The regional plant-protection service sprays terraced plots and small fields that tractors can't reach, at present with knapsacks.
We invite designs for an unmanned multirotor crop sprayer, carried in a pickup by a crew of two.

1. Volume: 3,000 aircraft a year.
2. Payload: 10 L of spray liquid, 10 kg.
3. Take-off mass with a full tank: at most 25 kg, the limit of our operating licence.
4. Power: our stock battery packs, as many as needed. Each is 22.2 V, 16 Ah, 76 x 190 x 61 mm and 1.98 kg, with an AS150 socket in one end.
5. Endurance: at least 10 minutes of hovering with a full tank, with a fifth of the charge left.
6. Thrust: at least twice the take-off weight. After the loss of any one motor the aircraft must still land under control.
7. Spraying: our stores hold 110-015 flat fan tips, which pass 0.59 L/min at 3 bar. Together the tips must deliver at least 2 L/min, and treat a band at least 3 m wide from 2 m above the crop.
8. Transport: one person makes it ready to load without tools. It then stands on its own feet within 1.05 x 1.0 m of floor and 0.6 m of height.
9. Filling: from a can or hose, through an opening at least 70 mm wide, with coarse dirt held back.
10. Battery change: in the field, with gloves and without tools, within a minute.
11. Landing: no damage when one side touches first with a full tank and takes three times the take-off weight.
12. Environment: pesticide mist, dust and 0 to 40 °C; hosed down every evening.
13. Cleaning: the tank comes off with common hand tools, while the housing of the electronics stays shut.

The designer's answer:

**What 25 kg leaves**

Ten litres take 10 kg and two packs 4 kg, so 11 kg remain for everything else. I plan 15.5 kg without liquid, packs included, but my sum of pieces and wiring comes to about 16.7 kg. I therefore size the structure for 26.7 kg, or 262 N.

The load cases are 44 N of thrust per rotor in hover, 117 N at full thrust, and a landing on one side. There, two legs share three times the weight: 3 x 262 / 2 = 393 N each.

**Six rotors, because one may fail**

Four rotors are lighter, but with one lost the other three can't balance the aircraft. Eight would add two drives of about 0.7 kg each to a mass that is already over.

With six, the rotor opposite the dead one is throttled back and four carry 262 / 4 = 66 N each, 63% of the 105 N that their motors can reach. But these four can't correct a tilt along the dead arm without also turning the aircraft, and the fifth can turn it only one way, so heading can't be held. The motors stand 702 mm from the centre and from each neighbour. The 584 mm propellers clear each other by 118 mm.

**Two packs in series**

I reckon 3,600 W for hovering, pump and avionics included. In series the packs give 44.4 V and 81 A; in parallel they would give 22.2 V, and the leads to the drives would carry twice the current. At 81 A, four fifths of 16 Ah last 9.5 minutes, which is too short (see 5 in the check).

**The drive**

Each propeller sits directly on an outrunner motor, with no gearbox. In hover a motor draws about 590 W at about 3,800 rpm. Some 85% of that reaches the shaft, so its torque is about 0.85 x 590 / 398 = 1.26 N m. It is rated for 1.2 N m, which it keeps only at 25 kg, with 1.18; its heat is to be tested. Its peak of 3 N m gives about 105 N of thrust, and the structure keeps 117 N as its load case. With one motor lost, torque rises by half to about 1.9 N m: enough to land, but not to carry on working.

The rotor runs in two 698 bearings. A retaining ring passes the thrust from the shaft to the lower bearing, which pushes up against a shoulder of the turned aluminium carrier. A wave washer preloads the pair with 20 N.

At 6,200 rpm each glass-filled nylon blade pulls with about 2 kN, an estimate to be tested. Its root is 9 mm thick, and the blade rises 11.5 mm to its tip, close to the line of thrust and spin, so that the root is mostly pulled. Flutes along the load keep the moulding from being solid there.

**Arms that fold sideways**

Arms that fold straight down would leave their lamps 7.5 mm off the ground (440 - 387 - 45.5), and turn the spray rods in under the tank, where its outlet hangs. So each arm swings 114 degrees about an upright M5 bolt, and its tube snaps into a clip on the next arm. The bolt lies 28 mm beside the tube's axis, which leaves the bore free for wires. The blades fold too; a straight propeller would reach 292 mm from its motor's axis.

At full thrust the fold carries 117 N x 387 mm = 45 N m. A latch across the 35 mm barrel would see 1.3 kN, and any play in it would show at the rotor. Instead the two hinge halves form one threaded cone, and a sleeve screws over both. At its thinnest ring (48.5 outside, 44.6 inside) the sleeve alone would see 13 MPa. Three and a half turns free it; it then slides clear by hand. Nothing stops it from sliding further out along the tube, so the user has to keep it near the fold until a stop is added. In flight only friction keeps it tight; if that doesn't last under vibration, which is to be tested, it needs a catch.

The inner arm is a 35 mm hexagon of extruded 6061-T6, which can't turn in its socket and takes the hinge's screws in thickened lands. Its worst place is the hose slot, with about 50 MPa at full thrust. The outer arm is a 30 x 1.2 mm carbon tube of 55 g; in aluminium it would weigh 95 g. It carries 49 MPa where it leaves the hinge.

**Tank and batteries hang on the legs**

The tank hangs between the legs on four M5 bolts with rubber dampers, and the packs lie in a tray on its top. On the ground the weight of both goes straight to the skids. Packs on top of the body would load it in every landing and take the place of the avionics. About 60 mm lie between packs and body, so they slide out rearward on a plate. The plate wedges under a bar in front, and a quarter-turn latch holds it behind.

The legs are 20 x 1.5 mm tubes of 7075-T6, leaning 19 degrees. In the landing case each carries 393 N x 122 mm = 48 N m at the mouth of its socket. Over a modulus of 375 mm³ that is 128 MPa.

**Spraying into the downwash**

Two litres a minute need 3.4 tips, so there are four, with 2.4 L/min at 3 bar. The bought diaphragm pump gives 5 L/min and up to 3.5 bar. The tips hang 246 mm below the arms, under the two side rotors and the two front ones, where the air carries the spray down. Across the track they stand at 351 and 702 mm on each side, which leaves a wider gap in the middle. From 2 m each fan spans 5.7 m, so they overlap. Each is turned 8 degrees to pass its neighbour. A silicone root lets a rod give way when it strikes something.

**Processes at 3,000 a year**

- Body, hinge halves, sleeves, leg fittings and blades are moulded in PA6-GF30. The body's six arm sockets point six ways, so they are milled afterwards instead of cored by slides.
- The tank is rotationally moulded in HDPE. Its threaded necks and 30 insert bosses are moulded apart and spin-welded in, so that the mould needs only two plain halves.
- The pods are die-cast in A380, which leads heat from the speed controller to fins.
- Flat pieces are cut from sheet, and gaskets and bungs die-cut.

Stators, magnet rings, controllers, avionics, pump, nozzles, fittings and carbon tubes are bought.

**Wires, hoses and water**

Each arm's loom runs inside the arm, with its slack in a spiral for the fold. Foam bungs at both ends shut off body and pod. Water that enters through the motor's vents leaves by a slot in the pod's floor. The spray hoses also run inside the arms. Pump and flow meter have sealed plugs on the legs.

All motors and controllers are alike. On rotors 2, 4 and 6 two phase leads are crossed, which reverses them. A wrong plug would spin a rotor backwards, so every motor is tried without blades.

**Assembly and service**

The boards go into the body first, then inner arms, legs and skids, outer arms with their drives, the dressed tank, spray rods, avionics and canopy, and last the propellers and packs. To remove the tank, take out the packs, lift the aircraft, part two plugs, pull two hoses from the main tee and undo four bolts.

**Check against the brief**

1. Volume: the processes suit it, but the machine hours for milling, tank moulding and spin-welding have to be worked out; not costed.
2. Payload: the rotors lift 10 L, but not within the licence's mass (see 3). That the tank holds it isn't shown; its inside volume has to be worked out.
3. Take-off mass: missed. It is 25.5 kg by the plan and about 26.7 kg by the sum of pieces. Until mass comes out, the licence allows about 8.3 L, and less with the radar that it still needs (see below). At least 1.7 kg must come out of arms, legs, body, tank and pods; how thin each can go has to be worked out, at some cost in stiffness.
4. Stock packs: met, with two.
5. Endurance: missed at 26.7 kg, with 9.5 minutes by calculation. Even ideal rotors would take about 2,100 W to lift that; at the usual 60% or so for rotors and drives together, it becomes 3,600 W with the pump. At 25 kg it would be 3,300 W and 10.3 minutes, but at 40 °C the air is 8% thinner, which makes it 3,440 W and 9.9 minutes. So the mass has to end somewhat below 25 kg; how far is to be tested in hover.
6. Thrust: 6 x 105 = 630 N, 2.4 times the weight, by calculation. At twice the weight the packs have to give about 230 A (81 x 2^1.5), which they have yet to show. Landing on five motors: not shown, as heading is lost; a control mode that lands without it, or a layout with eight rotors, must be worked out first, as no other choice of directions makes up for the loss of every one of the six. Then thrust and this landing are to be tested.
7. Flow: met, 2.4 L/min. Band: to be tested, above all in the middle gap.
8. Transport: met, about 0.94 x 0.88 m and 0.53 m high over the aerials.
9. Filling: met, 80 mm inside the strainer's mouth.
10. Battery change: no tools; the time with gloves is to be tested.
11. Landing: the leg tubes hold, with 128 MPa, or 256 if one leg takes it all, against a yield of about 500; the skids, the tank's mounts, the nylon sockets, clamps and tees and the inserts are to be tested.
12. Washing, chemicals, dust and 0 to 40 °C: to be tested.
13. Tank removal: met; a 3 mm hex key undoes the four bolts, and the canopy stays on.

Two more weak spots must go. The drives have no fuses, since a blown one would cost a rotor, so the battery plugs are the only hard isolation. But a short in a loom could start a fire, and a lost rotor must be survivable anyway, so each loom needs a fuse at the power board that carries full thrust, yet blows before the packs' own protection stops all six rotors. And no sensor looks at the ground or at obstacles. Among people and terraces it needs radar that looks down and ahead and halts it in time, whose weight must be saved too.

Open points, not yet in the model that follows:

- Fuses: missed, and no release without them. Each has to carry about 49 A (13.3 x (105 / 44)^1.5) for seconds at full thrust. Which type also blows before the packs switch off has to be worked out from their trip current and delay, which I don't have.
- Radar: missed, and no release without it. Where it sees the ground and the way ahead past skids, tank and spray, what it weighs and how soon it must see an obstacle to halt in time have to be worked out.
- The lighter structure: no release for 10 L without it.
- Landing on five motors: no release until it is worked out and tested (see 6).
- The stop that keeps each lock sleeve near its fold: where it sits on the tube has to be worked out.

design.py (build123d, millimetres) builds the pieces and their assembly, and ends with product, the parts list, where each made piece names the folder of its shop programs. Its other words: bodies: what moves as one, the first standing still; joins: how the copies of a body hold; joints: a tree, each at 0 in the pose drawn; stops: copies that meet at the end of a range; order: each copy with the way it comes from, and how far; show: about six seconds of the product at work; slings: cloth or cord fast to two bodies; carries: the load of its use; yearly: how many are made in a year; spec: the ratings, loads, sizes and flows of such a product; drives: what moves each axis; tools: tool points with their payload; balances: it walks, flies, swims or balances; harnesses: wires and cables with their ends, holds and runs, cut to length. Part 1 of 4:

FILE: design.py
"""Six-rotor crop sprayer with a 10 L tank and folding arms. The nose is -y; arm 1 points along +x, and the arms count anticlockwise."""

import math
from collections import namedtuple
from functools import cache

from build123d import *


# ---- Layout
ARMS = 6
ARM_STEP = 360 // ARMS
ARM_Z = 440  # plane of the arms above the floor
MOTOR_R = 702
HINGE_R = 315
PIVOT_Y = 28  # the fold pivot lies beside the tube
FOLD, HALF_FOLD = 114, 72
SPRAY_ARMS = (0, 3, 4, 5)
VALVE_TURNS = (180, 0, 0, 180)  # anti-drip valves, from the arm's direction
FAN_HEADING = 8  # every flat fan lies across the track, turned just enough to pass its neighbour
BLADE_HEADINGS = (-92, -120, -141, -76, -36, -120)

# ---- Fasteners: ISO 4762, ISO 7380, ISO 10511 and heat-set inserts
CAP_HEAD = {3: (5.5, 2.5), 4: (7, 3), 5: (8.5, 4)}  # diameter, key
BUTTON_HEAD = {3: (5.7, 1.65, 2), 4: (7.6, 2.2, 2.5), 5: (9.5, 2.75, 3)}  # diameter, height, key
LOCK_NUT = {3: (5.5, 2.4, 4), 5: (8, 4.7, 6.2)}  # across flats, hexagon, height
M3_CLEAR, M4_CLEAR, M5_CLEAR = 3.4, 4.5, 5.5
M3_POCKET = 5.7  # across the flats of a nut pocket
INSERT_D, INSERT_L = 4, 5
LEG_INSERT_D, LEG_INSERT_L = 5, 8
RIVET_D, RIVET_HOLE, RIVET_HEAD, RIVET_SINK = 3.2, 3.3, 6, 0.3
THREAD_FLANK, THREAD_CREST = 30, 0.25  # coarse threads in plastic: angle of a flank, share of the pitch that is crest

# ---- Body, about its centre in the plane of the arms
BODY_R, BODY_FACE = 165, 34  # arm faces: distance and half width
BODY_WAIST = (137, 60)
BODY_TOP, BODY_BELT, BODY_BOTTOM, BODY_CHAMFER = 24, -26, -40, 15
BODY_WALL, RIB, RIB_DRAFT = 2.6, 1.3, 0.55
CORNER_R, RIB_R = 1, 0.7  # inside corners of the mouldings: between walls, and at the body's ribs
WELL_R, WELL_WALL, WELL_FLOOR = 56, 2, 2
SOCKET_END, SOCKET_PLAY, SOCKET_STOCK, SOCKET_LIP = 59, 0.15, 0.4, 0.8
STRIP, DECK_Z = 24, 8  # ribbed strip over each socket: half width, deck
TOP_RIBS = (58, 74, 91, 108, 125, 142, 155, 163)
BOTTOM_RIBS = (58, 74, 91, 108, 125, 142, 152)
GRILLE_END, GRILLE_SLOTS = 162, 7
ROOT_BOLTS, ROOT_SEAT = (74, 108, 142), 21
WEB_RINGS = (14, 50, 76, 100)  # cross ribs between two strips, along their edges
BAY_END, CELL_CORNER = 110, 4.5
LEG_PAD_Z, LEG_PAD = -27, 3
POST_D = 8
CANOPY_POST_R, CANOPY_Z = 155, 25.7
PLATE_POSTS = [(x, y) for x in (-74, 74) for y in (-12, 12)]
PLATE_Z = 27
NOSE_Y, PANEL_SIZE, PANEL_Z, PANEL_SCREW_X, PANEL_WALL = 160.5, (76, 40, 17), -2.5, 26, 2
PANEL_BOSS = 6
FEED_HOLE_D, FEED_HOLE_Z, ARM_FEED_Y = 3.5, 19.8, -29  # aerial leads
TAIL_HOLE_D, TAIL_LAMP_Z = 7, 9
MAIN_GROMMET, SIDE_GROMMET = (9, 6, 12), (8, 5, 11)  # hole, bore, flange: each closes on its one cable
SIDE_GROMMET_R, SIDE_GROMMET_ANGLES = 54, (150, 210)

# ---- Canopy: stations are y, half width, crown
CANOPY_WALL, CANOPY_SKIRT, CANOPY_DECK, CANOPY_SLOPE = 2, 30, 38, 30
CANOPY_SEAT = 28
CANOPY_BLEND = 10  # between the deck's facets
CANOPY_HOLE, CANOPY_FLOAT = 3.6, 1.2  # ISO 273 coarse, and so much longer radially, as canopy and body shrink differently
CANOPY_GATE_PAD = (9, 3.6)  # on the skirt at the tail, clear of the gasket: width, height
SPINE_BASE, SPINE_FULLNESS = 20, 2.6
SPINE = [(-158, 30, 27), (-140, 43, 49), (-110, 53, 67), (-70, 62, 76), (-30, 76, 73), (20, 88, 65), (80, 83, 62), (115, 73, 60), (140, 61, 50), (158, 46, 27)]
GASKET_T, GASKET_W = 2.5, 5

# ---- Boards and avionics
POWER_BOARD_D, POWER_BOARD_Z, POWER_BOARD_T = 98, -31, 2
POWER_SCREW_R, POWER_SCREW_ANGLES = 41, (30, 150, 210, 330)
DRIVE_SOCKET_R, MAIN_LEAD_Y, MAIN_LEAD_HOLE, MAIN_LEAD_PAD = 36, 8, 5, 9
SIGNAL_BOARD, SIGNAL_BOARD_T = (30, 48), 1.6
STANDOFF_Y, STANDOFF_H = 20, 12
BOARD_HOLE = 3.2
AVIONICS_PLATE, AVIONICS_PLATE_T = (160, 76), 2
PAD, PAD_T = (30, 36), 2
CONTROLLER, POWER_MODULE, RECEIVER, BUS_HUB, RADIO = (48, 72, 18), (34, 52, 14), (40, 52, 13), (56, 40, 14), (56, 44, 14)
POWER_MODULE_X, RECEIVER_X, BUS_HUB_Y, RADIO_Y, GNSS_Y = -45, 47, 106, -104, -98
GNSS_D, GNSS_H = 46, 13
ANTENNA_H, ANTENNA_R = 75, 213
BUS_VOLTS, BUS_AMPS, DRIVE_AMPS, PUMP_AMPS, AVIONICS_AMPS = 44.4, 81, 13, 1.4, 0.3  # hovering with a full tank

# ---- Inner arm and collar
HEX_AF, HEX_CORNER, HEX_WALL = 35, 10, 1.5
HEX_LAND = 3.2  # the wall along the four rows of screws
COLLAR_D, COLLAR_L, COLLAR_RIBS, COLLAR_GRIP = 50, 15, 36, 0.5
BUNG_T, BUNG_GRIP, BUNG_HOLE = 10, 0.3, 6.5  # two bungs shut the well and the pod off from their arm, and grip the loom
ARM_BUNG_HOLE_AT, TUBE_BUNG_HOLE_AT = (7, 7), (0, -5)

# ---- Fold, along the arm from the pivot
HINGE_SOCKET, HINGE_MOUTH, HINGE_END, HINGE_WALL, HINGE_PLAY = 60, 30, 3, 2.6, 0.15
HINGE_SCREWS, HINGE_SIDE_SEAT = (-52, -25), 21.6
LUG_IN, LUG_OUT, LUG_END = 17.9, 23, 8
BUSH_D, BUSH_KNURL, PIVOT_D, PIVOT_BORE = 8, 0.2, 5, 5.1
BARREL_D, BARREL_L, KNUCKLE_D = 35, 72, 12
LOCK_D, LOCK_PITCH, LOCK_THREAD_START, LOCK_THREAD_END, TONGUE_END = 44, 4, 11.8, 26, 47
LOCK_DEPTH, LOCK_PLAY, LOCK_RELIEF = 1.6, 0.2, 6
LOCK_CONE, LOCK_TAKE_UP = (40.6, 37.6), 4  # the sleeve wedges on this cone, and has this much travel left for tolerance and wear
LOCK_TRAVEL = 40
SLEEVE_START, SLEEVE_END, SLEEVE_D, SLEEVE_RIBS = LUG_END + LOCK_TAKE_UP, 73, 48.8, 24
TUBE_D, TUBE_WALL, TUBE_END = 30, 1.2, 35.5  # the carbon tube ends this far from the motor's axis
TUBE_RIVET_X, TUBE_PEG_X, TUBE_PEG_D = 38, -92, 5  # a rivet clocks the tube in its hinge, and a peg the pod on the tube
CLIP_BOLT, CLIP_T, CLIP_JAW, CLIP_MOUTH = (2.5, -29), 12, 8, 24.5
CLIP_SQUEEZE, CLIP_BOLT_SINK = 0.25, 1.5  # the lugs pinch the clip

# ---- Drive pod, about the motor's axis in the plane of the arms
POD_D, POD_TOP, POD_FLOOR, POD_BOTTOM, POD_WALL = 70, 13, -14, -17, 2.2
CAST_DRAFT = 2
CLAMP_END, CLAMP_D, CLAMP_GAP, CLAMP_STRIP, CLAMP_EAR, POD_EAR = -102, 35, 0.5, 20.5, 6, 7
CLAMP_SCREWS = [(x, y) for x in (-97.5, -90, -48) for y in (-19.5, 19.5)]
FIN_PITCH, SADDLE_FIN_PITCH, CLAMP_RIB_TOP = 5.5, 5, 10
MOTOR_SCREW_R, MOTOR_SCREW_Z = 28.5, 4
MOTOR_BOSS_RELIEF = 0.3  # the motor seats on the pod's rim alone
DROP_SCREW_Y, DROP_PAD_D = 12.5, 34
POD_DRAIN, POD_DRAIN_X = (16, 3.5), -3.5 * FIN_PITCH  # a slot between two fins lets out the water that comes in through the motor
LAMP_Z, LAMP_SEAT, LAMP_FACE, LAMP_TIP = -4.5, 36.5, 40, 45.5
LAMP_SIZE, LAMP_BOARD = (30, 16), (24, 10, 1)

# ---- Motor 6215
MOTOR_D, MOTOR_TOP = 69.4, 43.5
CARRIER_Z, CARRIER_TOP, CARRIER_SPIGOT_D = 11.5, 17, 65.2
STATOR_D, STATOR_BORE, STATOR_Z, STATOR_TOP, SLOTS = 62, 26, 21, 36, 24
RING_BORE, RING_Z, RING_TOP, POLES = 66.4, 19, 39, 28
BEARING_BORE, BEARING_D, BEARING_W = 8, 19, 6  # 698, with C3 clearance
BEARING_ZS, BEARING_SEAT = (13, 29.3), BEARING_D - 0.015
BELL_Z, BELL_BORE = 36.5, 8.5
BELL_VENTS, BELL_VENT_W, BELL_VENT_R, BELL_VENT_TOP = 12, 8, 22, 41.5  # a centrifugal fan: air enters under the ring, passes the coils and leaves at the rim
JOURNAL_D, BELL_SEAT_D = BEARING_BORE - 0.01, BELL_BORE + 0.025  # ground to g6, which slides in the bearings, and r6
PRELOAD_WASHER = (8.2, 14, 0.25)  # takes the play out of both bearings with 20 N
SHAFT_END, SHAFT_HEAD_D, SHAFT_HEAD_H = 10, 11, 1.5
E_CLIP = (6, 12, 0.7)  # DIN 6799: groove, outside, thickness
PHASE_X, PHASE_HOLE_D = 21.5, 10

# ---- Propeller 23 x 8.8: stations are distance from the pivot, width, pitch angle, thickness, rise
BLADE_PIVOT = 21
HUB_L, HUB_W, HUB_T, HUB_EAR_T, HUB_POST_X = 58, 16, 5.2, 3, 6.5
HUB_SCREWS = [(x, y) for x in (-5.5, 5.5) for y in (-11.5, 11.5)]
BLADE_EYE_D, BLADE_EYE_T, BLADE_BORE = 22, 9, 8.1  # bears twice the 2 kN that a blade pulls at full speed
EYE_GROOVE_D, EYE_GROOVE_W, EYE_GROOVE_ARC, EYE_WEB = 16, 1.8, 224, 4.4  # cores the eye out from both faces, and stops short of the root
ROOT_FLAT_D = 32  # the faces of the eye cut the thick root flush, and run out into the blade within this circle
FLUTE_X, FLUTE_YS, FLUTE_L, FLUTE_W, FLUTE_WEB = 7, (2.4, -4), 24, 2.6, 1.6  # core the root out along its load, and leave three ribs of full height
FLUTE_RAMPS, CORING_R = (10, -3), 0.6  # the upper and the lower floors slope until they run out; all floors are rounded
BLADE_WASHER_D, BLADE_WASHER_T = 21, 0.5
HUB_BORE, BRIDGE_BORE, BLADE_BUSH_HEAD = 8, 6, (10, 1)  # the bush is pressed into the hub from below, and its spigot stands in the bridge
WAVE_WASHER, WAVE_GAP, WAVE_PRESS = (8.4, 18, 0.35), 0.7, 0.2  # presses each blade up, as its thrust does, with 40 N, for 0.15 N m of friction
BRIDGE_T, BRIDGE_SLOT, BRIDGE_SLOT_X = 3, (10, 5), 8
# The blade rises along the line in which thrust and spin pull it, so that its root is pulled and hardly bent
BLADE = [(4, 20, 0, 15, 0), (11, 21, 0, 10.4, 0), (25, 31, 9, 5.8, 0), (40, 41, 17, 5, 0.7), (60, 49, 19, 4.2, 1.4), (90, 49, 17, 4, 2.4), (130, 44, 13, 3.5, 3.9),
         (175, 37, 10, 3, 5.9), (220, 29, 8, 2.4, 8.3), (250, 23, 7, 1.9, 10.1), (264, 18, 7, 1.6, 11), (271, 11, 7, 1.3, 11.5)]
BLADE_LEAD, BLADE_EDGE = 0.4, 0.8  # share of the width ahead of the pivot line; land of the trailing edge
BLADE_SWING = (-110, 130)  # between the hub's posts; the blades lie side by side at 90

# ---- Landing gear
LEG_D, LEG_WALL, LEG_LEAN, LEG_Y = 20, 1.5, 19, 65
SKID_X, SKID_Z, SKID_L = 254, 12.8, 474
FITTING_D, SLIT, EAR_R, EAR_D, EAR_W, EAR_NUT = 25, 1.6, 15.5, 9.4, 7, 4
LEG_FOOT, LEG_HEAD = 10.5, 10  # from the skid's axis and from the body's pad to the leg's ends
TEE_L, TEE_H = 40, 46
TEE_EARS = [(-EAR_R, 15.5), (EAR_R, 15.5), (EAR_R, 40)]
SOCKET_L, SOCKET_EARS, SOCKET_FLANGE = 48, (-26, -42), 4.4
SOCKET_GUSSETS, GUSSET_END = [(140, 29), (186, 24), (225, 22.5)], -30  # heading and reach on the flange; where they run out on the tube
TANK_CLAMP_Z, TANK_CLAMP_L, TANK_CLAMP_EARS, TANK_CLAMP_FLOOR = 244, 36, (-10, 10), 4

# ---- Tank, in the product's frame. A facet is a point, the heading of its normal and how far that looks up
TANK_WALL, TANK_EDGE = 3, 9
TANK_TOP, TANK_BOTTOM, TRAY_Z, LEDGE_Z = 289, 108, 275, 225
WING, WING_SLOPE = (171, 0, 200), 20
FRONT_FACE, FRONT_SLOPE = (0, -143, 118), 32
REAR_FACE, REAR_SLOPE, STERN_SLOPE = (0, 175, 200), 14, -55
TANK_FACETS = [((0, 0, TANK_TOP), 0, 90), ((174, 0, 200), 0, 16), ((171, -105, 205), -48, 14), ((171, 100, 205), 42, 24), (REAR_FACE, 90, REAR_SLOPE),
               (REAR_FACE, 90, STERN_SLOPE), ((0, -205, 220), -90, 14)]
SUMP_FACETS = [((0, 0, TANK_BOTTOM), 0, -90), ((62, -137, TANK_BOTTOM), 13, -18), ((0, -60, TANK_BOTTOM), 90, -76),
               (FRONT_FACE, -90, -FRONT_SLOPE), ((169, -104, 205), -48, 14), ((0, 0, 212), 0, 90), ((0, 100, 0), 90, 0)]
NOSE_D, NOSE_CHIN, NOSE_SLOPE, NOSE_FLARE = 152, 243, 29, 16
FILLER_Y, FILLER_D, FILLER_BORE, FILLER_TOP = -192, 92, 83, 318
OUTLET_Y, OUTLET_D, OUTLET_BORE, OUTLET_END = -100, 35, 25, 87
NECK_PITCH, NECK_DEPTH, NECK_TURNS, CAP_RELIEF, CAP_LAND = 5, 2, 2, 5, 1
FILLER_PLAY, OUTLET_PLAY = 0.4, 0.2
FILLER_THREAD_Z, OUTLET_THREAD_Z = FILLER_TOP - 15.5, OUTLET_END + 2
TRAY_HALF, TRAY_FRONT = 92, -124
STRAP_WAY_HALF, STRAP_WAY_ENDS, STRAP_WAY_DEPTH = 82, (-99, 89), 1.6  # the straps slide in one recess, and leave it by a ramp
NOTCH_X, NOTCH_HALF, NOTCH_Z = 121, 18, 242
LEDGE_X, LEDGE_HALF = 132, 79
MOUNT_X, MOUNT_SEAT_Z, MOUNT_HOLE_D = 146, 184, 8
DAMPER_D, DAMPER_T = 18, 3
TANK_INSERT_AF, TANK_INSERT_L, TANK_INSERT_THREAD = 7, 9, 8
# The rotational mould has two plain halves, so both threaded necks and a closed boss for each insert are spin-welded into the wall
TANK_BOSS_D, TANK_BOSS_HEAD, TANK_BOSS_FLOOR = 12, 16, 2.5
FILLER_SPIGOT, OUTLET_SPIGOT, OUTLET_FLANGE = 91, 34, 44
FRONT_INSERTS = [(27, 186), (38, 160), (38, 124)]  # x, z
REAR_INSERT_X, REAR_INSERTS = 38, [(171, STERN_SLOPE), (190, STERN_SLOPE), (216, REAR_SLOPE), (258, REAR_SLOPE)]  # z, facet
TOP_INSERTS = [(111, -72), (111, 68), (42, -139)]  # x, y
CAP_WALL, CAP_SKIRT, CAP_RIM, CAP_LOBES = 2.4, 1.8, 301, 12
BAND_BORE, BAND_WALL, BAND_H, BAND_GAP, BAND_EAR, BAND_SCREW_Y = 97, 2.4, 10, 3, 3, -55
BAND_END_LEAN = 4  # the ears' ends, between which the mould's halves shut on each other
SEAL_T, SEAL_SQUEEZE, BASKET_RIM = 2, 0.35, 3  # each seal bears on its neck, outside the rim of the basket
VENT_D, VENT_NECK, TETHER_T, TETHER_W, TETHER_REACH = 12, 16, 1.2, 14, 58
OUTLET_CAP_RIM, OUTLET_SEAT = 103, 74
PORT_D, PORT_PITCH = 13.16, 1.337  # G1/4
ELBOW_DROP, ELBOW_REACH, ELBOW_HEADING = 28, 27, 125

# ---- Batteries
BATTERY, BATTERY_Y, BATTERY_SPACER = (76, 190, 61), -12, (48, 176, 2)
BATTERY_PLATE_T, BATTERY_PLATE_HALF, BATTERY_PLATE_ENDS, BATTERY_TAB = 2.5, 88.5, (-116, 90), (34, 128)
STUD_D, STUD_THREAD = 8, 7
KEEPER_Y, KEEPER_L, KEEPER_W, KEEPER_H, KEEPER_MOUTH = -114, 110, 12, 5.6, 16  # the plate wedges under the ramped lip of a bar
PLATE_LOCK_Y, LATCH_D, LATCH_L, LATCH_POST_H = 104, 13, 32, 12  # and drops over a turn latch, whose hub takes the load along the tray
LATCH_WASHER = (8.2, 11.5, 0.3)  # presses the latch with 20 N, so that it stays as it is turned
STRAPS, STRAP_W, STRAP_T, STRAP_SLOT_PITCH = (-78, -12, 54), 38, 1.5, 10

# ---- Pump, on the tank's left underside: x runs down the slope, z out of the tank
PUMP_AT = (-105, 24)
BRACKET_T = 4
BRACKET_SCREWS = [(x, y) for x in (-7, 20) for y in (-38, 38)]
PUMP_SCREWS = [(x, y) for x in (-19, 6) for y in (-30, 30)]
PUMP_AXIS, PUMP_FOOT, PUMP_PORT_X, PUMP_PORT_Y, PUMP_STEM = 27, 3, 27, 44, 16
METER_AT, METER_SCREW_Y, METER_AXIS, METER_L = (-42, 50), 18, 27, 44

# ---- Drop nozzles, below the plane of the arms
ROD_D, ROD_WALL, ROD_TOP, ROD_END = 15, 1, -40, -182
ROD_SLOT_Z = -78
ROOT_END, ROOT_FLANGE = -64, 4
ROOT_PLATE_T, ROOT_LINING, ROD_KEY_Z, ROD_KEY_D = 1.5, -58, -50, 6  # the silicone lines the rod and keys through its cross hole
NOZZLE_SOCKET_D, NOZZLE_SCREW_Z, NOZZLE_SCREW_HOLE = 21, -175, 3.2
NOZZLE_TOP, VALVE_Z, NOZZLE_CAP_TOP, NOZZLE_SEAT, NOZZLE_TIP = -168, -201, -217, -230, -246
TAIL_BEND_Z, TAIL_BEND_R, TAIL_ANGLE, TAIL_RUN, UNION_L, UNION_GRIP = -98, 35, 45, 18, 34, 12
SUCTION_D, HOSE_D, BRANCH_D = 10, 8, 6
HOSE_BORES = {SUCTION_D: 7, HOSE_D: 5, BRANCH_D: 4}
HOSE_SLOT, HOSE_IN, HOSE_OUT = (24, 7.5), 203, -68  # a branch runs inside its arm: from the body's centre, and from the motor
MAIN_TEE_Z, SIDE_TEE_Z, PUSH_FIT_D, PUSH_FIT_REACH, COLLAR_T = 188, 332, 14, 22, 3

# ---- Sizes that follow
ARM_END = HINGE_R - HINGE_END
HEX_REACH = (HEX_AF - 2 * HEX_CORNER) / math.sqrt(3) + HEX_CORNER  # from the axis to a corner
TUBE_L = MOTOR_R - TUBE_END - HINGE_R - LOCK_THREAD_END
HINGE_TOP_SEAT = HEX_AF / 2 + HINGE_PLAY + HINGE_WALL
BLADE_Z = WAVE_GAP + BLADE_WASHER_T + BLADE_EYE_T / 2
BLADE_GAP = WAVE_GAP + 2 * BLADE_WASHER_T + BLADE_EYE_T
BRIDGE_Z = HUB_T + BLADE_GAP
LEG_SPAN = (ARM_Z + LEG_PAD_Z - SKID_Z) / math.cos(math.radians(LEG_LEAN))
LEG_L = LEG_SPAN - LEG_FOOT - LEG_HEAD
SIGNAL_BOARD_Z = POWER_BOARD_Z + POWER_BOARD_T + STANDOFF_H
CAP_ROOF, OUTLET_FLOOR = FILLER_TOP + SEAL_T - SEAL_SQUEEZE, OUTLET_END - SEAL_T + SEAL_SQUEEZE
BATTERY_Z, PACKS_W = TRAY_Z + BATTERY_PLATE_T, 2 * BATTERY[0] + BATTERY_SPACER[2]
Thread = namedtuple("Thread", "root pitch depth play start")
LOCK_THREAD = Thread(LOCK_D - 2 * LOCK_DEPTH, LOCK_PITCH, LOCK_DEPTH, LOCK_PLAY, LOCK_THREAD_START)
FILLER_THREAD = Thread(FILLER_D, NECK_PITCH, NECK_DEPTH, FILLER_PLAY, FILLER_THREAD_Z)
OUTLET_THREAD = Thread(OUTLET_D, NECK_PITCH, NECK_DEPTH, OUTLET_PLAY, OUTLET_THREAD_Z)
X, Y, Z = Vector(1, 0, 0), Vector(0, 1, 0), Vector(0, 0, 1)
CUT, KEEP = Mode.SUBTRACT, Mode.INTERSECT
ON_FLOOR = (Align.CENTER, Align.CENTER, Align.MIN)


# ======== Features that many pieces share

def tan(angle):
    return math.tan(math.radians(angle))


def polar(r, angle, z=0):
    return Vector(r, 0, z).rotate(Axis.Z, angle)


def aim(at, way):
    """The place at a point, with its z axis along a direction."""
    return Plane(at, z_dir=way).location


def point(place, x=0, y=0, z=0):
    return (place * Pos(x, y, z)).position


def heading(place, way):
    return point(place, *way) - place.position


def inset(corners, by):
    """An anticlockwise outline with each side moved inward."""
    corners = [Vector(*c) for c in corners]
    normals = [Z.cross((b - a).normalized()) for a, b in zip(corners, corners[1:] + corners[:1])]
    return [c + (m + n) * (by / (1 + m.dot(n))) for c, m, n in zip(corners, normals[-1:] + normals, normals)]


def outline(corners, z=0):
    return Face(Wire.make_polygon([Vector(*c) + Z * z for c in corners]))


def flat_sided(loops):
    """A solid through loops of corners, whose sides are parallel from one loop to the next."""
    sides = [[a[i - 1], a[i], b[i], b[i - 1]] for a, b in zip(loops, loops[1:]) for i in range(len(a))]
    return Solid(Shell([outline(face) for face in [loops[0], *sides, loops[-1]]]))


def stepped(corners, levels):
    """A flat-sided solid through levels of (inset, height) of one outline."""
    return flat_sided([[c + Z * z for c in inset(corners, by)] for by, z in levels])


def drafted(corners, start, end, draft):
    """A prism that narrows by its draft from one height to the other."""
    return stepped(corners, [(0, start), (abs(end - start) * tan(draft), end)])


def pegs(starts, way, d, length, draft=0, mode=Mode.ADD):
    """Round bosses or holes, from each start along a direction, narrowing by their draft."""
    with Locations(*[aim(start, way) * Rot(0, 0, 20) for start in starts]):
        if draft:
            Cone(d / 2, d / 2 - length * tan(draft), length, align=ON_FLOOR, mode=mode)
        else:
            Cylinder(d / 2, length, align=ON_FLOOR, mode=mode)


def turned(profile, axis=Axis.Z, arc=360, mode=Mode.ADD):
    """Revolves a profile of (diameter, position along the axis)."""
    corners = [(d / 2, 0, s) if axis == Axis.Z else (s, 0, d / 2) for d, s in profile]
    revolve(Face(Wire.make_polygon(corners)), axis, arc, mode=mode)


def hexagon(place, flats, length, draft=0, mode=Mode.ADD):
    with BuildSketch(Plane(place)) as section:
        RegularPolygon(flats / 2, 6, major_radius=False)
    extrude(section.sketch, length, taper=draft, mode=mode)


def arm_bar(grow, start, end, mode=Mode.ADD, draft=0):
    """The inner arm's rounded hexagon, grown on all sides, along x."""
    with BuildSketch(Plane(X * start, x_dir=Z, z_dir=X)) as section:
        RegularPolygon(HEX_AF / 2 - HEX_CORNER, 6, major_radius=False, rotation=30)
        offset(amount=HEX_CORNER + grow)
    extrude(section.sketch, end - start, taper=draft, mode=mode)


def thread_turns(form, turns, play=0):
    """The numbered turns of a right-hand thread about z: its ridge, or moved out by the play the groove of its nut."""
    crest = form.root / 2 + form.depth + play
    flank = [(crest - down, THREAD_CREST * form.pitch / 2 + down * tan(THREAD_FLANK)) for down in (form.depth + 0.3, 0)]
    section = Face(Wire.make_polygon([(r, 0, z) for r, z in flank] + [(r, 0, -z) for r, z in reversed(flank)]))
    turn = Solid.sweep(section, Edge.make_helix(form.pitch, form.pitch, crest), is_frenet=True)
    return [turn.moved(Location((0, 0, form.start + form.pitch * i), (0, 0, 90))) for i in turns]


def nut_bores(form):
    """The smallest and the largest diameter of an inside thread."""
    return form.root + 2 * form.play, form.root + 2 * (form.depth + form.play)


def inside_thread(form, turns, relief):
    """Cut on the lathe into a relief, as the moulds have no unscrewing cores"""
    for turn in thread_turns(form, turns, form.play):
        add(turn, mode=CUT)
    pegs([Z * min(relief)], Z, nut_bores(form)[1] + 0.2, max(relief) - min(relief), mode=CUT)


def hose_slot(at, along, way, depth, draft=0):
    with BuildSketch(Plane(at, x_dir=along, z_dir=way)) as slot:
        SlotOverall(*HOSE_SLOT)
    extrude(slot.sketch, depth, taper=draft, mode=CUT)


def creases(solid, hollow=False):
    """The edges at which a solid's faces turn by more than 35 degrees: its ridges, or its hollow corners."""
    sides, found = {}, []
    for face in solid.faces():
        for edge in face.edges():
            sides.setdefault(edge, []).append(face.normal_at(edge @ 0.5))
    for edge, normals in sides.items():
        a, b = normals[0], normals[-1]
        if a.get_angle(b) > 35 and solid.is_inside(edge @ 0.5 + (a - b) * 0.02) == hollow:
            found.append(edge)
    return found


def ring(bore, d, height):
    with BuildPart() as part:
        with BuildSketch():
            Circle(d / 2)
            Circle(bore / 2, mode=CUT)
        extrude(amount=height)
    return part.part


def bush_profile(bore, d, length, lead=0.3):
    return [(bore, 0), (d - 2 * lead, 0), (d, lead), (d, length - lead), (d - 2 * lead, length), (bore, length)]


# ======== Body and canopy

def body_plan():
    slant = [Vector(BODY_R, y).rotate(Axis.Z, ARM_STEP) for y in (-BODY_FACE, BODY_FACE)]
    quarter = [(BODY_R, BODY_FACE), BODY_WAIST, *[(c.X, c.Y) for c in slant]]
    half = quarter + [(-x, y) for x, y in reversed(quarter)]
    return half + [(-x, -y) for x, y in half]


def body_hull(wall=0):
    lean = (BODY_TOP - BODY_BELT) * tan(1)
    levels = [(wall, BODY_TOP), (wall + lean, BODY_BELT + 0.4 * wall), (BODY_CHAMFER + 0.4 * wall, BODY_BOTTOM + wall)]
    return stepped(body_plan(), levels)


def well(wall, mouth, floor):
    """The central well with a wall round it; what is cored beside it narrows from mouth to floor."""
    corners = [polar((WELL_R + wall) / math.cos(math.pi / ARMS), (k + 0.5) * ARM_STEP) for k in range(ARMS)]
    return drafted(corners, mouth, floor, -RIB_DRAFT if wall else RIB_DRAFT)


def web_point(ring_at, share):
    """A crossing of the web of ribs between the strips of arms 1 and 2."""
    return polar(2 * STRIP, ARM_STEP / 2) + polar(ring_at * (1 - share), 0) + polar(ring_at * share, ARM_STEP)


def web_cells(rings, counts):
    return [[web_point(a, i / n), web_point(b, i / n), web_point(b, (i + 1) / n), web_point(a, (i + 1) / n)]
            for a, b, n in zip(rings, rings[1:], counts) for i in range(n)]


def grid_cells(xs, ys):
    return [[(a, c), (b, c), (b, d), (a, d)] for a, b in zip(xs, xs[1:]) for c, d in zip(ys, ys[1:])]


def blunted(cell):
    """A cell with its acute corners cut off, which would leave thin steel in the mould."""
    cell, corners = [Vector(*c) for c in cell], []
    for before, corner, after in zip(cell[-1:] + cell, cell, cell[1:] + cell[:1]):
        sides = [(other - corner).normalized() for other in (before, after)]
        corners += [corner + side * CELL_CORNER for side in sides] if sides[0].dot(sides[1]) > 0.4 else [corner]
    return corners


def pockets(cells, mouth, floor):
    return [drafted(inset(blunted(cell), RIB / 2), mouth, floor, RIB_DRAFT) for cell in cells]


def rounded(pocket, r=RIB_R, floor=True):
    """A pocket of the body with its upright corners rounded, and those round its floor."""
    sunk = [edge for edge in creases(pocket) if BODY_BOTTOM + 0.1 < (edge @ 0.5).Z < BODY_TOP - 0.1]
    return pocket.fillet(r, [edge for edge in sunk if floor or abs((edge % 0.5).Z) > 0.99])


LEG_SCREWS = [web_point(ring_at, share) for ring_at in WEB_RINGS[2:] for share in (0.25, 0.75)]
POWER_SCREWS = [polar(POWER_SCREW_R, angle) for angle in POWER_SCREW_ANGLES]
CANOPY_POSTS = [polar(CANOPY_POST_R, k * ARM_STEP) for k in range(ARMS)]
MAIN_LEADS = [Y * -MAIN_LEAD_Y, Y * MAIN_LEAD_Y]


def strip_top_pockets(posts=()):
    """Pockets over one arm socket, down to its roof."""
    with BuildPart() as room:
        add(pockets(grid_cells(TOP_RIBS, (-STRIP, -STRIP / 2, STRIP / 2, STRIP)), BODY_TOP, DECK_Z))
        arm_bar(BODY_WALL, WELL_R, BODY_R, CUT)
        pegs([(x, 0, BODY_TOP) for x in ROOT_BOLTS], -Z, 9.6, 8, -1, CUT)
        pegs([(*at, BODY_TOP) for at in ((CANOPY_POST_R, 0), *posts)], -Z, POST_D, BODY_TOP - DECK_Z, -RIB_DRAFT, CUT)
    return Compound([rounded(pocket) for pocket in room.solids()])


def strip_bottom_pockets():
    """Pockets under one arm socket, with the grille under its mouth. Only those at the sides keep a floor once the socket is milled."""
    bars = [(STRIP - 1) * (2 * i / GRILLE_SLOTS - 1) for i in range(GRILLE_SLOTS + 1)]
    with BuildPart() as room:
        add(drafted(grid_cells((WELL_R, BODY_R), (-STRIP - 1, STRIP + 1))[0], BODY_BOTTOM, DECK_Z - BODY_WALL, 0))
        arm_bar(-SOCKET_STOCK, WELL_R, BODY_R)
        cells = grid_cells(BOTTOM_RIBS, (-STRIP, -STRIP / 2, STRIP / 2, STRIP)) + grid_cells((BOTTOM_RIBS[-1], GRILLE_END), bars)
        add(room.part & Compound(pockets(cells, BODY_BOTTOM - 1, BODY_TOP)), mode=Mode.REPLACE)
        pegs([(x, 0, BODY_BOTTOM) for x in ROOT_BOLTS], Z, 9.6, BODY_TOP - BODY_BOTTOM, -RIB_DRAFT, CUT)
    return Compound([rounded(pocket, floor=abs(pocket.center().Y) > 2 * STRIP / 3) for pocket in room.solids()])


def leg_sector_pockets():
    """Deep pockets over a leg's pad, and the recess for its socket under it."""
    recess = drafted(inset(web_cells((WEB_RINGS[0], 170), (1,))[0], RIB), BODY_BOTTOM, LEG_PAD_Z, 2) - well(WELL_WALL, BODY_BOTTOM, BODY_TOP)
    with BuildPart() as room:
        add(pockets(web_cells((*WEB_RINGS, 170), (2, 4, 4, 2)), BODY_TOP + 1, LEG_PAD_Z + LEG_PAD))
        add(body_hull(BODY_WALL), mode=KEEP)
        add(well(WELL_WALL, BODY_TOP, LEG_PAD_Z), mode=CUT)
        pegs([at + Z * LEG_PAD_Z for at in LEG_SCREWS], Z, 2 * LEG_INSERT_D + 0.4, LEG_INSERT_L + 4, 1, CUT)
        add([rounded(pocket) for pocket in room.solids()], mode=Mode.REPLACE)
        add(rounded(recess.solid(), CORNER_R))
        pegs([at + Z * LEG_PAD_Z for at in LEG_SCREWS], Z, LEG_INSERT_D, LEG_INSERT_L + 2)
    return room.part


def bay_pockets():
    """Pockets under a flat avionics bay, and those behind the end wall."""
    with BuildPart() as room:
        add([p.rotate(Axis.Z, ARM_STEP) for p in pockets(web_cells((BAY_END, 170), (3,)), BODY_TOP + 1, BODY_BOTTOM + 8)])
        add(body_hull(BODY_WALL), mode=KEEP)
        add([p.rotate(Axis.Z, ARM_STEP) for p in pockets(web_cells((*WEB_RINGS[:3], BAY_END), (2, 4, 4)), BODY_BOTTOM, BODY_TOP - BODY_WALL)])
        add(well(WELL_WALL, BODY_BOTTOM, BODY_TOP), mode=CUT)
    return Compound([rounded(pocket) for pocket in room.solids()])


@cache
def body_moulding():
    """The body as it leaves the mould, its ribs still crossing the arm sockets."""
    floor = BODY_BOTTOM + WELL_FLOOR
    legs, bay = leg_sector_pockets(), bay_pockets()
    over, under = strip_top_pockets(), strip_bottom_pockets()
    rooms = [legs, legs.mirror(Plane.YZ), bay, strip_top_pockets(PLATE_POSTS), under, *[room.moved(Rot(0, 0, k * ARM_STEP)) for room in (over, under) for k in (1, 2)]]
    half = [solid for room in rooms for solid in room.solids()]
    bolts = [polar(r, k * ARM_STEP) for k in range(ARMS) for r in ROOT_BOLTS]
    panel = [(x, -NOSE_Y - PANEL_BOSS, PANEL_Z) for x in (-PANEL_SCREW_X, PANEL_SCREW_X)]
    with BuildPart() as body:
        add(body_hull())
        with BuildSketch(Plane.XZ):  # pads for the nose panel and the tail lamp
            with Locations((0, PANEL_Z)):
                RectangleRounded(*PANEL_SIZE[:2], 5)
        extrude(amount=NOSE_Y, both=True)
        pegs(panel, Y, POST_D, PANEL_BOSS, -1)
        pegs(panel, Y, INSERT_D, PANEL_BOSS + 1, mode=CUT)
        pegs([(0, -NOSE_Y, FEED_HOLE_Z)], Y, FEED_HOLE_D, 6, mode=CUT)
        pegs([(0, NOSE_Y, TAIL_LAMP_Z)], -Y, TAIL_HOLE_D, 6, mode=CUT)

        add(rounded(well(0, BODY_TOP, floor), CORNER_R), mode=CUT)
        pegs([at + Z * POWER_BOARD_Z for at in POWER_SCREWS], -Z, POST_D, POWER_BOARD_Z - floor, -1)
        pegs([at + Z * POWER_BOARD_Z for at in POWER_SCREWS], -Z, INSERT_D, POWER_BOARD_Z - floor, mode=CUT)
        pegs([at + Z * floor for at in MAIN_LEADS], -Z, MAIN_GROMMET[0], WELL_FLOOR, mode=CUT)
        pegs([polar(SIDE_GROMMET_R, angle, floor) for angle in SIDE_GROMMET_ANGLES], -Z, SIDE_GROMMET[0], WELL_FLOOR, mode=CUT)

        pegs([at + Z * ROOT_SEAT for at in bolts], Z, 6.2, BODY_TOP - ROOT_SEAT, -1, CUT)
        for way in (Z, -Z):
            pegs([at + way for at in bolts], way, M3_CLEAR - 0.2, ROOT_SEAT, -RIB_DRAFT, CUT)
        with BuildSketch(Plane.XY.offset(BODY_BOTTOM)):
            with PolarLocations(0, ARMS), Locations(*[(r, 0) for r in ROOT_BOLTS]):
                RegularPolygon(M3_POCKET / 2 + 0.15, 6, major_radius=False)
        extrude(amount=-ROOT_SEAT - BODY_BOTTOM, taper=RIB_DRAFT, mode=CUT)

        for posts, top in ((CANOPY_POSTS, CANOPY_Z), (PLATE_POSTS, PLATE_Z)):
            pegs([Vector(at) + Z * BODY_TOP for at in posts], Z, POST_D, top - BODY_TOP, 1)
            pegs([Vector(at) + Z * top for at in posts], -Z, INSERT_D, INSERT_L + 1.6, mode=CUT)

        add([s.moved(Rot(0, 0, turn)) for turn in (0, 180) for s in half], mode=CUT, clean=False)
    return body.part


def arm_socket():
    with BuildPart() as room:
        arm_bar(SOCKET_PLAY, SOCKET_END, BODY_R + 1)
        arm_bar(SOCKET_PLAY - SOCKET_LIP, WELL_R - 2, SOCKET_END)
    return room.part


def make_body():
    socket, feed_hole = arm_socket(), Solid.make_cylinder(FEED_HOLE_D / 2, 5, Plane((-BODY_R, ARM_FEED_Y, FEED_HOLE_Z), z_dir=X))
    with BuildPart() as body:
        add(body_moulding(), clean=False)
        # The sockets are milled through the ribs, as side cores draw only along the mould's axes
        add([feed_hole, *[socket.moved(Rot(0, 0, k * ARM_STEP)) for k in range(ARMS)]], mode=CUT, clean=False)
    return body.part


def spine_section(y, half, crown):
    turns = [math.pi * i / 12 for i in range(13)]
    power = 2 / SPINE_FULLNESS
    arch = [Vector(half * math.copysign(abs(math.cos(t)) ** power, math.cos(t)), y, SPINE_BASE + (crown - SPINE_BASE) * round(math.sin(t), 9) ** power) for t in turns]
    return Face(Wire([Edge.make_spline(arch, parameters=turns), Edge.make_line(arch[-1], arch[0])]))


def canopy_deck(wall):
    """Deck and skirt with their facets blended, or with a wall the room under them, rounded along the skirt."""
    deck = stepped(body_plan(), [(wall, CANOPY_Z), (wall + 0.5, CANOPY_SKIRT - 0.75 * wall), (CANOPY_SLOPE, CANOPY_DECK - wall)])
    *_, eaves, hips, top = deck.edges().group_by(Axis.Z)
    return deck.fillet(CORNER_R, eaves) if wall else deck.fillet(CANOPY_BLEND, [*hips, *top])


def canopy_form(wall=0):
    """The canopy as one solid, or with a wall the room under it."""
    slopes = [(b[2] - a[2]) / (b[0] - a[0]) for a, b in zip(SPINE[:1] + SPINE, SPINE[1:] + SPINE[-1:])]
    with BuildPart() as form:
        loft([spine_section(y, half - wall, crown - wall * math.hypot(1, slope)) for (y, half, crown), slope in zip(SPINE, slopes)])
        split(bisect_by=Plane.XY.offset(CANOPY_SEAT))
        add(canopy_deck(wall))
    return form.part


def canopy_slots(z, width, height, draft=0, mode=Mode.ADD):
    """A boss or hole over each of the body's posts, drawn out radially."""
    with BuildSketch(Plane.XY.offset(z)) as slots:
        with PolarLocations(CANOPY_POST_R, ARMS):
            SlotCenterToCenter(CANOPY_FLOAT, width)
    extrude(slots.sketch, height, taper=draft, mode=mode)


TAIL_Y = max(y for _, y in body_plan())


def make_canopy():
    outside, room = canopy_form(), canopy_form(CANOPY_WALL)
    width, height = CANOPY_GATE_PAD
    with BuildPart() as canopy:
        add(outside)
        fillet(canopy.faces().sort_by(Axis.Z)[-1].edges(), CORNER_R)  # foot of the spine
        add(drafted(grid_cells((-width / 2, width / 2), (TAIL_Y - 1, TAIL_Y))[0], CANOPY_Z, CANOPY_Z + height, 1))
        add(room, mode=CUT)
        canopy_slots(CANOPY_Z, 9.4, 8.6)
        canopy_slots(CANOPY_SEAT, 6.4, 8, -1, CUT)
        canopy_slots(CANOPY_Z, CANOPY_HOLE, 4, mode=CUT)
    return canopy.part


def make_canopy_gasket():
    with BuildPart() as gasket:
        with BuildSketch():
            add(outline(body_plan()))
            add(outline(inset(body_plan(), GASKET_W)), mode=CUT)
        extrude(amount=GASKET_T)
    return gasket.part


def make_nose_panel():
    """Blank camera housing: z points forward from the body's pad."""
    width, height, depth = PANEL_SIZE
    wells = [Vector(x, 0, PANEL_BOSS) for x in (-PANEL_SCREW_X, PANEL_SCREW_X)]
    with BuildPart() as panel:
        with BuildSketch():
            RectangleRounded(width, height, 5)
        extrude(amount=depth, taper=1)
        chamfer(panel.faces().sort_by(Axis.Z)[-1].edges(), 1.2)
        with BuildSketch():
            RectangleRounded(width - 2 * PANEL_WALL, height - 2 * PANEL_WALL, 5 - PANEL_WALL)
        extrude(amount=depth - PANEL_WALL, taper=1, mode=CUT)
        pegs(wells, Z, 9.8, depth - PANEL_BOSS - 1, -1)
        fillet(creases(panel.solid(), hollow=True), CORNER_R)
        pegs([at + Z * PANEL_WALL for at in wells], Z, 6.4, depth, -1, CUT)
        pegs(wells, Z, M3_CLEAR, PANEL_WALL, mode=CUT)
    return panel.part


def make_avionics_plate():
    with BuildPart() as plate:
        with BuildSketch():
            RectangleRounded(*AVIONICS_PLATE, 12)
            with Locations(*PLATE_POSTS):
                Circle(M3_CLEAR / 2, mode=CUT)
        extrude(amount=AVIONICS_PLATE_T)
    return plate.part


def make_power_board():
    with BuildPart() as board:
        with BuildSketch():
            Circle(POWER_BOARD_D / 2)
            with Locations(*POWER_SCREWS, (0, -STANDOFF_Y), (0, STANDOFF_Y)):
                Circle(BOARD_HOLE / 2, mode=CUT)
            with Locations(*MAIN_LEADS):
                Circle(MAIN_LEAD_HOLE / 2, mode=CUT)
        extrude(amount=POWER_BOARD_T)
    return board.part


def make_signal_board():
    with BuildPart() as board:
        with BuildSketch():
            RectangleRounded(*SIGNAL_BOARD, 4)
            with Locations((0, -STANDOFF_Y), (0, STANDOFF_Y)):
                Circle(BOARD_HOLE / 2, mode=CUT)
        extrude(amount=SIGNAL_BOARD_T)
    return board.part


def make_damping_pad():
    with BuildPart() as pad:
        with BuildSketch():
            RectangleRounded(*PAD, 3)
        extrude(amount=PAD_T)
    return pad.part


# ======== Arms and folds: x runs outward along the arm

def make_inner_arm():
    with BuildPart() as arm:
        arm_bar(0, SOCKET_END, ARM_END)
        arm_bar(-HEX_WALL, SOCKET_END, ARM_END, CUT)
        with BuildSketch(Plane.YZ.offset(SOCKET_END)):  # screw lands
            for angle, reach in ((0, HEX_REACH), (90, HEX_AF / 2)):
                with PolarLocations(reach - HEX_LAND, 2, angle):
                    Polygon((0, -2.5), (1.9, -4.4), (1.9, 4.4), (0, 2.5), align=None)
        extrude(amount=ARM_END - SOCKET_END)
        pegs([(x, 0, -HEX_AF) for x in ROOT_BOLTS], Z, M3_CLEAR, 2 * HEX_AF, mode=CUT)
        for way in (Y, Z, -Y, -Z):
            pegs([X * (HINGE_R + s) for s in HINGE_SCREWS], way, 3, HEX_AF, mode=CUT)
        hose_slot(X * HOSE_IN, X, -Z, HEX_AF)
    return arm.part

def make_root_collar():
    with BuildPart() as collar:
        turned([(0, 0), (COLLAR_D, 0), (COLLAR_D - 1, COLLAR_L - 2), (COLLAR_D - 5, COLLAR_L), (0, COLLAR_L)], Axis.X)
        with BuildSketch(Plane.YZ.offset(2)):
            with PolarLocations(COLLAR_D / 2, COLLAR_RIBS):
                Rectangle(2.6, 1.8)
        extrude(amount=COLLAR_L, mode=CUT)
        arm_bar(-COLLAR_GRIP, 0, COLLAR_L, CUT)
    return collar.part


def loom_slit(at, angle):
    """The slit in a bung of closed-cell foam takes the loom, and shuts when the bung is pushed home."""
    with Locations(at):
        Circle(BUNG_HOLE / 2, mode=CUT)
        Rectangle(HEX_AF, 1, rotation=angle, align=(Align.MIN, Align.CENTER), mode=CUT)


def make_arm_bung():
    with BuildPart() as bung:
        with BuildSketch():
            RegularPolygon(HEX_AF / 2 - HEX_CORNER, 6, major_radius=False)
            offset(amount=HEX_CORNER + SOCKET_PLAY - SOCKET_LIP + BUNG_GRIP)
            loom_slit(ARM_BUNG_HOLE_AT, 30)
        extrude(amount=BUNG_T)
    return bung.part


def make_tube_bung():
    with BuildPart() as bung:
        with BuildSketch():
            Circle(TUBE_D / 2 - TUBE_WALL + BUNG_GRIP)
            loom_slit(TUBE_BUNG_HOLE_AT, -90)
        extrude(amount=BUNG_T)
    return bung.part


def lock_half(side):
    """Half of the threaded cone that the sleeve closes over; side is the sign of y."""
    root = LOCK_THREAD.root
    with BuildPart() as half:
        turned([(0, 0), (root, 0), (root, LOCK_THREAD_END - 0.5), (LOCK_CONE[0], LOCK_THREAD_END), (LOCK_CONE[1], TONGUE_END), (0, TONGUE_END)], Axis.X)
        add([turn.rotate(Axis.Y, 90) for turn in thread_turns(LOCK_THREAD, range(3))])
        split(bisect_by=Plane((0, side * 0.2, 0), z_dir=Y * side))
    return half.part


LUG_PLAN = [(-3, -34), (LUG_END, -34), (LUG_END, 32), (4, 36), (-14, 36), (-18, 31), (-18, 16), (-3, 3)]
LUG_POCKETS = [[(-1, -24), (6, -24), (6, -13), (-1, -13)], [(-1, -11), (6, -11), (6, 1), (-1, 1)], [(1, 3), (6, 3), (6, 21), (1, 21)],
               [(-1, 5), (-1, 21), (-3, 21), (-9, 12)], [(-11, 13), (-5, 23), (-7, 25), (-16, 21), (-16, 17)], [(-16, 23), (-7, 27), (-6, 34), (-13, 34), (-16, 30)]]


def hinge_lug():
    with BuildPart() as lug:
        add(drafted(LUG_PLAN, LUG_IN, LUG_OUT, 1))
        add([drafted(cell, LUG_OUT, LUG_OUT - 1.9, 2) for cell in LUG_POCKETS], mode=CUT)
    return lug.part


def hinge_socket():
    with BuildPart() as room:
        arm_bar(HINGE_PLAY, HINGE_MOUTH - HINGE_SOCKET, -HINGE_END)
        arm_bar(HINGE_PLAY + HINGE_MOUTH * tan(0.75), -HINGE_SOCKET, HINGE_MOUTH - HINGE_SOCKET, draft=0.75)  # lead-in
    return room.part


def make_inner_hinge():
    tongue, lug, socket = lock_half(-1), hinge_lug(), hinge_socket()
    with BuildPart() as hinge:
        add(tongue)
        pegs([(0, 0, 0)], X, BARREL_D + 0.2, TONGUE_END, mode=CUT)
        arm_bar(HINGE_PLAY + HINGE_WALL, -HINGE_SOCKET, 0)
        add([lug, lug.mirror(Plane.XY)])
        for side in (1, -1):
            pegs([(s, side * HINGE_SIDE_SEAT, 0) for s in HINGE_SCREWS], Y * -side, 7, 3, -10)
            pegs([(sum(HINGE_SCREWS) / 2, 0, side * (HINGE_TOP_SEAT + 1.2))], Z * -side, 11, 2.5, -10)
        add(socket, mode=CUT)
        pegs([(-HINGE_END, 0, 0)], X, 30, HINGE_END, 2, CUT)  # cable way
        for way in (Y, Z, -Y, -Z):
            pegs([X * s for s in HINGE_SCREWS], way, M3_CLEAR, HEX_AF, mode=CUT)
        pegs([(0, PIVOT_Y, -LUG_OUT)], Z, BUSH_D, 2 * LUG_OUT, mode=CUT)
        pegs([(*CLIP_BOLT, -LUG_OUT)], Z, M3_CLEAR, 2 * LUG_OUT, mode=CUT)
        pegs([(*CLIP_BOLT, LUG_OUT)], -Z, 6, CLIP_BOLT_SINK, 2, CUT)
    return hinge.part


def outer_hinge_moulding():
    shell, high = lock_half(1), LUG_IN - 0.2
    lip = LOCK_THREAD_END - 2
    with BuildPart() as hinge:
        add(shell)
        with Locations(*[(0, 0, side * LUG_OUT) for side in (1, -1)]):  # flats between the lugs
            Box(2 * LUG_END + 0.4, LOCK_D, 2 * (LUG_OUT - high), mode=CUT)
        turned([(0, 0), (BARREL_D, 0), (BARREL_D, BARREL_L - 3), (BARREL_D - 2.4, BARREL_L), (0, BARREL_L)], Axis.X)
        for side in (1, -1):
            pegs([(0, PIVOT_Y, 0)], Z * side, KNUCKLE_D, high, 0.6)
            add(drafted([(0.1, 8), (4.4, 8), (4.4, PIVOT_Y), (0.1, PIVOT_Y)], 0, side * high, 0.6))
            pegs([(0, PIVOT_Y, 0)], Z * side, PIVOT_D - 0.5, high, -0.6, CUT)
        turned([(0, 0), (TUBE_D + 0.4, 0), (TUBE_D - 0.2, lip), (TUBE_D - 2.4, lip), (TUBE_D - 2.4, LOCK_THREAD_END), (TUBE_D + 0.1, LOCK_THREAD_END),
                (TUBE_D + 0.1, LOCK_THREAD_END + 20), (TUBE_D + 0.6, BARREL_L), (0, BARREL_L)], Axis.X, mode=CUT)
        pegs([(0, 3, 0)], X, TUBE_D - 1, lip - 1, 1, CUT)  # cores out the threaded side
    return hinge.part


TUBE_RIVET = aim((TUBE_RIVET_X, -BARREL_D / 2, 0), -Y)


def make_outer_hinge():
    with BuildPart() as hinge:
        add(outer_hinge_moulding())
        pegs([(0, PIVOT_Y, -LUG_IN)], Z, PIVOT_BORE, 2 * LUG_IN, mode=CUT)
        with Locations(TUBE_RIVET):
            CounterSinkHole(RIVET_HOLE / 2, RIVET_HEAD / 2 + RIVET_SINK, BARREL_D / 4, 90)
    return hinge.part


SLEEVE_CONE = LOCK_THREAD_END + LOCK_TAKE_UP


def lock_sleeve_moulding():
    """Its axis is z, measured from the pivot."""
    taper, shoulder = (LOCK_CONE[0] - LOCK_CONE[1]) / (TONGUE_END - LOCK_THREAD_END), TONGUE_END + LOCK_TAKE_UP
    bore = nut_bores(LOCK_THREAD)[0]
    with BuildPart() as sleeve:
        turned([(0, SLEEVE_START), (SLEEVE_D, SLEEVE_START), (SLEEVE_D - 0.4, SLEEVE_CONE), (SLEEVE_D - 2.6, SLEEVE_CONE + 5), (43.2, shoulder), (40.4, shoulder + 5),
                (39.6, SLEEVE_END - 1), (38, SLEEVE_END), (0, SLEEVE_END)])
        rib = drafted([(19, -1.7), (SLEEVE_D / 2 + 0.7, -1.7), (SLEEVE_D / 2 + 0.7, 1.7), (19, 1.7)], SLEEVE_START, shoulder - 1, 1.3)
        with PolarLocations(0, SLEEVE_RIBS):
            add(rib)
        turned([(0, SLEEVE_START), (bore + 0.3, SLEEVE_START), (bore - 0.1, SLEEVE_CONE), (LOCK_CONE[0] - taper * LOCK_TAKE_UP, SLEEVE_CONE),
                (LOCK_CONE[1] - taper * LOCK_TAKE_UP, shoulder), (BARREL_D + 0.9, shoulder + 4), (BARREL_D + 0.4, SLEEVE_END), (0, SLEEVE_END)], mode=CUT)
    return sleeve.part


def make_lock_sleeve():
    with BuildPart() as sleeve:
        add(lock_sleeve_moulding())
        inside_thread(LOCK_THREAD, range(-1, 4), (SLEEVE_CONE - LOCK_RELIEF, SLEEVE_CONE))
    return sleeve.part


HINGE_BUSH = bush_profile(PIVOT_BORE, BUSH_D + 0.08, LUG_OUT - LUG_IN)


def make_hinge_bush():
    with BuildPart() as bush:
        turned(HINGE_BUSH)
    return bush.part


# The clip points square at the tube of the arm before it, as that lies when folded.
CLIP_HEADING = FOLD - ARM_STEP - 90
FOLDED_TUBE = Rot(0, 0, -ARM_STEP) * Pos(HINGE_R, PIVOT_Y) * Rot(0, 0, FOLD) * Pos(0, -PIVOT_Y)
CLIP_REACH = (FOLDED_TUBE.position - Vector(HINGE_R + CLIP_BOLT[0], CLIP_BOLT[1])).dot(polar(1, CLIP_HEADING))


def make_arm_clip():
    """Lies flat, its bolt along y."""
    r, neck, end = TUBE_D / 2, CLIP_REACH - TUBE_D / 2 - CLIP_JAW, LUG_IN + CLIP_SQUEEZE
    with BuildPart() as clip:
        add(drafted([(-4.5, -LUG_IN + 0.3), (8, -LUG_IN + 0.3), (18, -11), (neck + 7, -13), (neck + 7, 13), (18, 11), (8, LUG_IN - 0.3), (-4.5, LUG_IN - 0.3)], 0, CLIP_T / 2, 1))
        pegs([(CLIP_REACH, 0, 0)], Z, TUBE_D + 2 * CLIP_JAW, CLIP_T / 2, 1)
        for side in (1, -1):  # flared lips lead the tube in
            lip = [(CLIP_REACH + x, side * y) for x, y in ((2, r + CLIP_JAW - 0.4), (2, r - 4), (18, r - 4), (18, r + 4))]
            add(drafted(lip[::side], 0, CLIP_T / 2, 1))
        pegs([(CLIP_REACH, 0, 0)], Z, TUBE_D, CLIP_T / 2, -0.6, CUT)
        mouth = [(0, CLIP_MOUTH / 2), (10, CLIP_MOUTH / 2), (24, r + 4)]
        add(drafted([(CLIP_REACH + x, -y) for x, y in mouth] + [(CLIP_REACH + x, y) for x, y in reversed(mouth)], 0, CLIP_T / 2, -0.6), mode=CUT)
        cells = grid_cells((17, (20 + neck) / 2, neck + 3), (-9.8, 0, 9.8)) + [[(3.5, 0), (17, 0), (17, 10), (7, 16), (3.5, 16)], [(3.5, -16), (7, -16), (17, -10), (17, 0), (3.5, 0)]]
        add([drafted(inset(cell, 1), CLIP_T / 2, 1.2, 2) for cell in cells], mode=CUT)
        mirror(about=Plane.XY)
        pegs([(0, -end, 0)], Y, 8, 2 * end)
        pegs([(0, -end, 0)], Y, M3_CLEAR, 2 * end, mode=CUT)
    return clip.part


# ======== Drive pod, motor and propeller

MOTOR_SCREWS = [polar(MOTOR_SCREW_R, 45 + 90 * i) for i in range(4)]


def clamp_flanges(start, way, ear):
    """The strips and screw ears on both sides of the tube clamp."""
    add(drafted([(CLAMP_END, -CLAMP_STRIP), (-40, -CLAMP_STRIP), (-40, CLAMP_STRIP), (CLAMP_END, CLAMP_STRIP)], start, start + way * 2.5, 3))
    pegs([(*at, start) for at in CLAMP_SCREWS], Z * way, 8.4, ear, 3)


def lamp_window(x, width, height, depth):
    with BuildSketch(Plane((x, 0, LAMP_Z), x_dir=Y, z_dir=-X)) as window:
        RectangleRounded(width, height, 1.2)
    extrude(window.sketch, depth, taper=3, mode=CUT)


def pod_room():
    bore, floor = CARRIER_SPIGOT_D + 0.5, POD_FLOOR + POD_WALL
    with BuildPart() as room:
        turned([(0, floor), (bore - 4, floor), (bore - 1.8, floor + 1.2), (bore - 1.1, -3), (bore - 0.5, 5), (bore, POD_TOP), (0, POD_TOP)])
    return room.part.rotate(Axis.Z, 180)
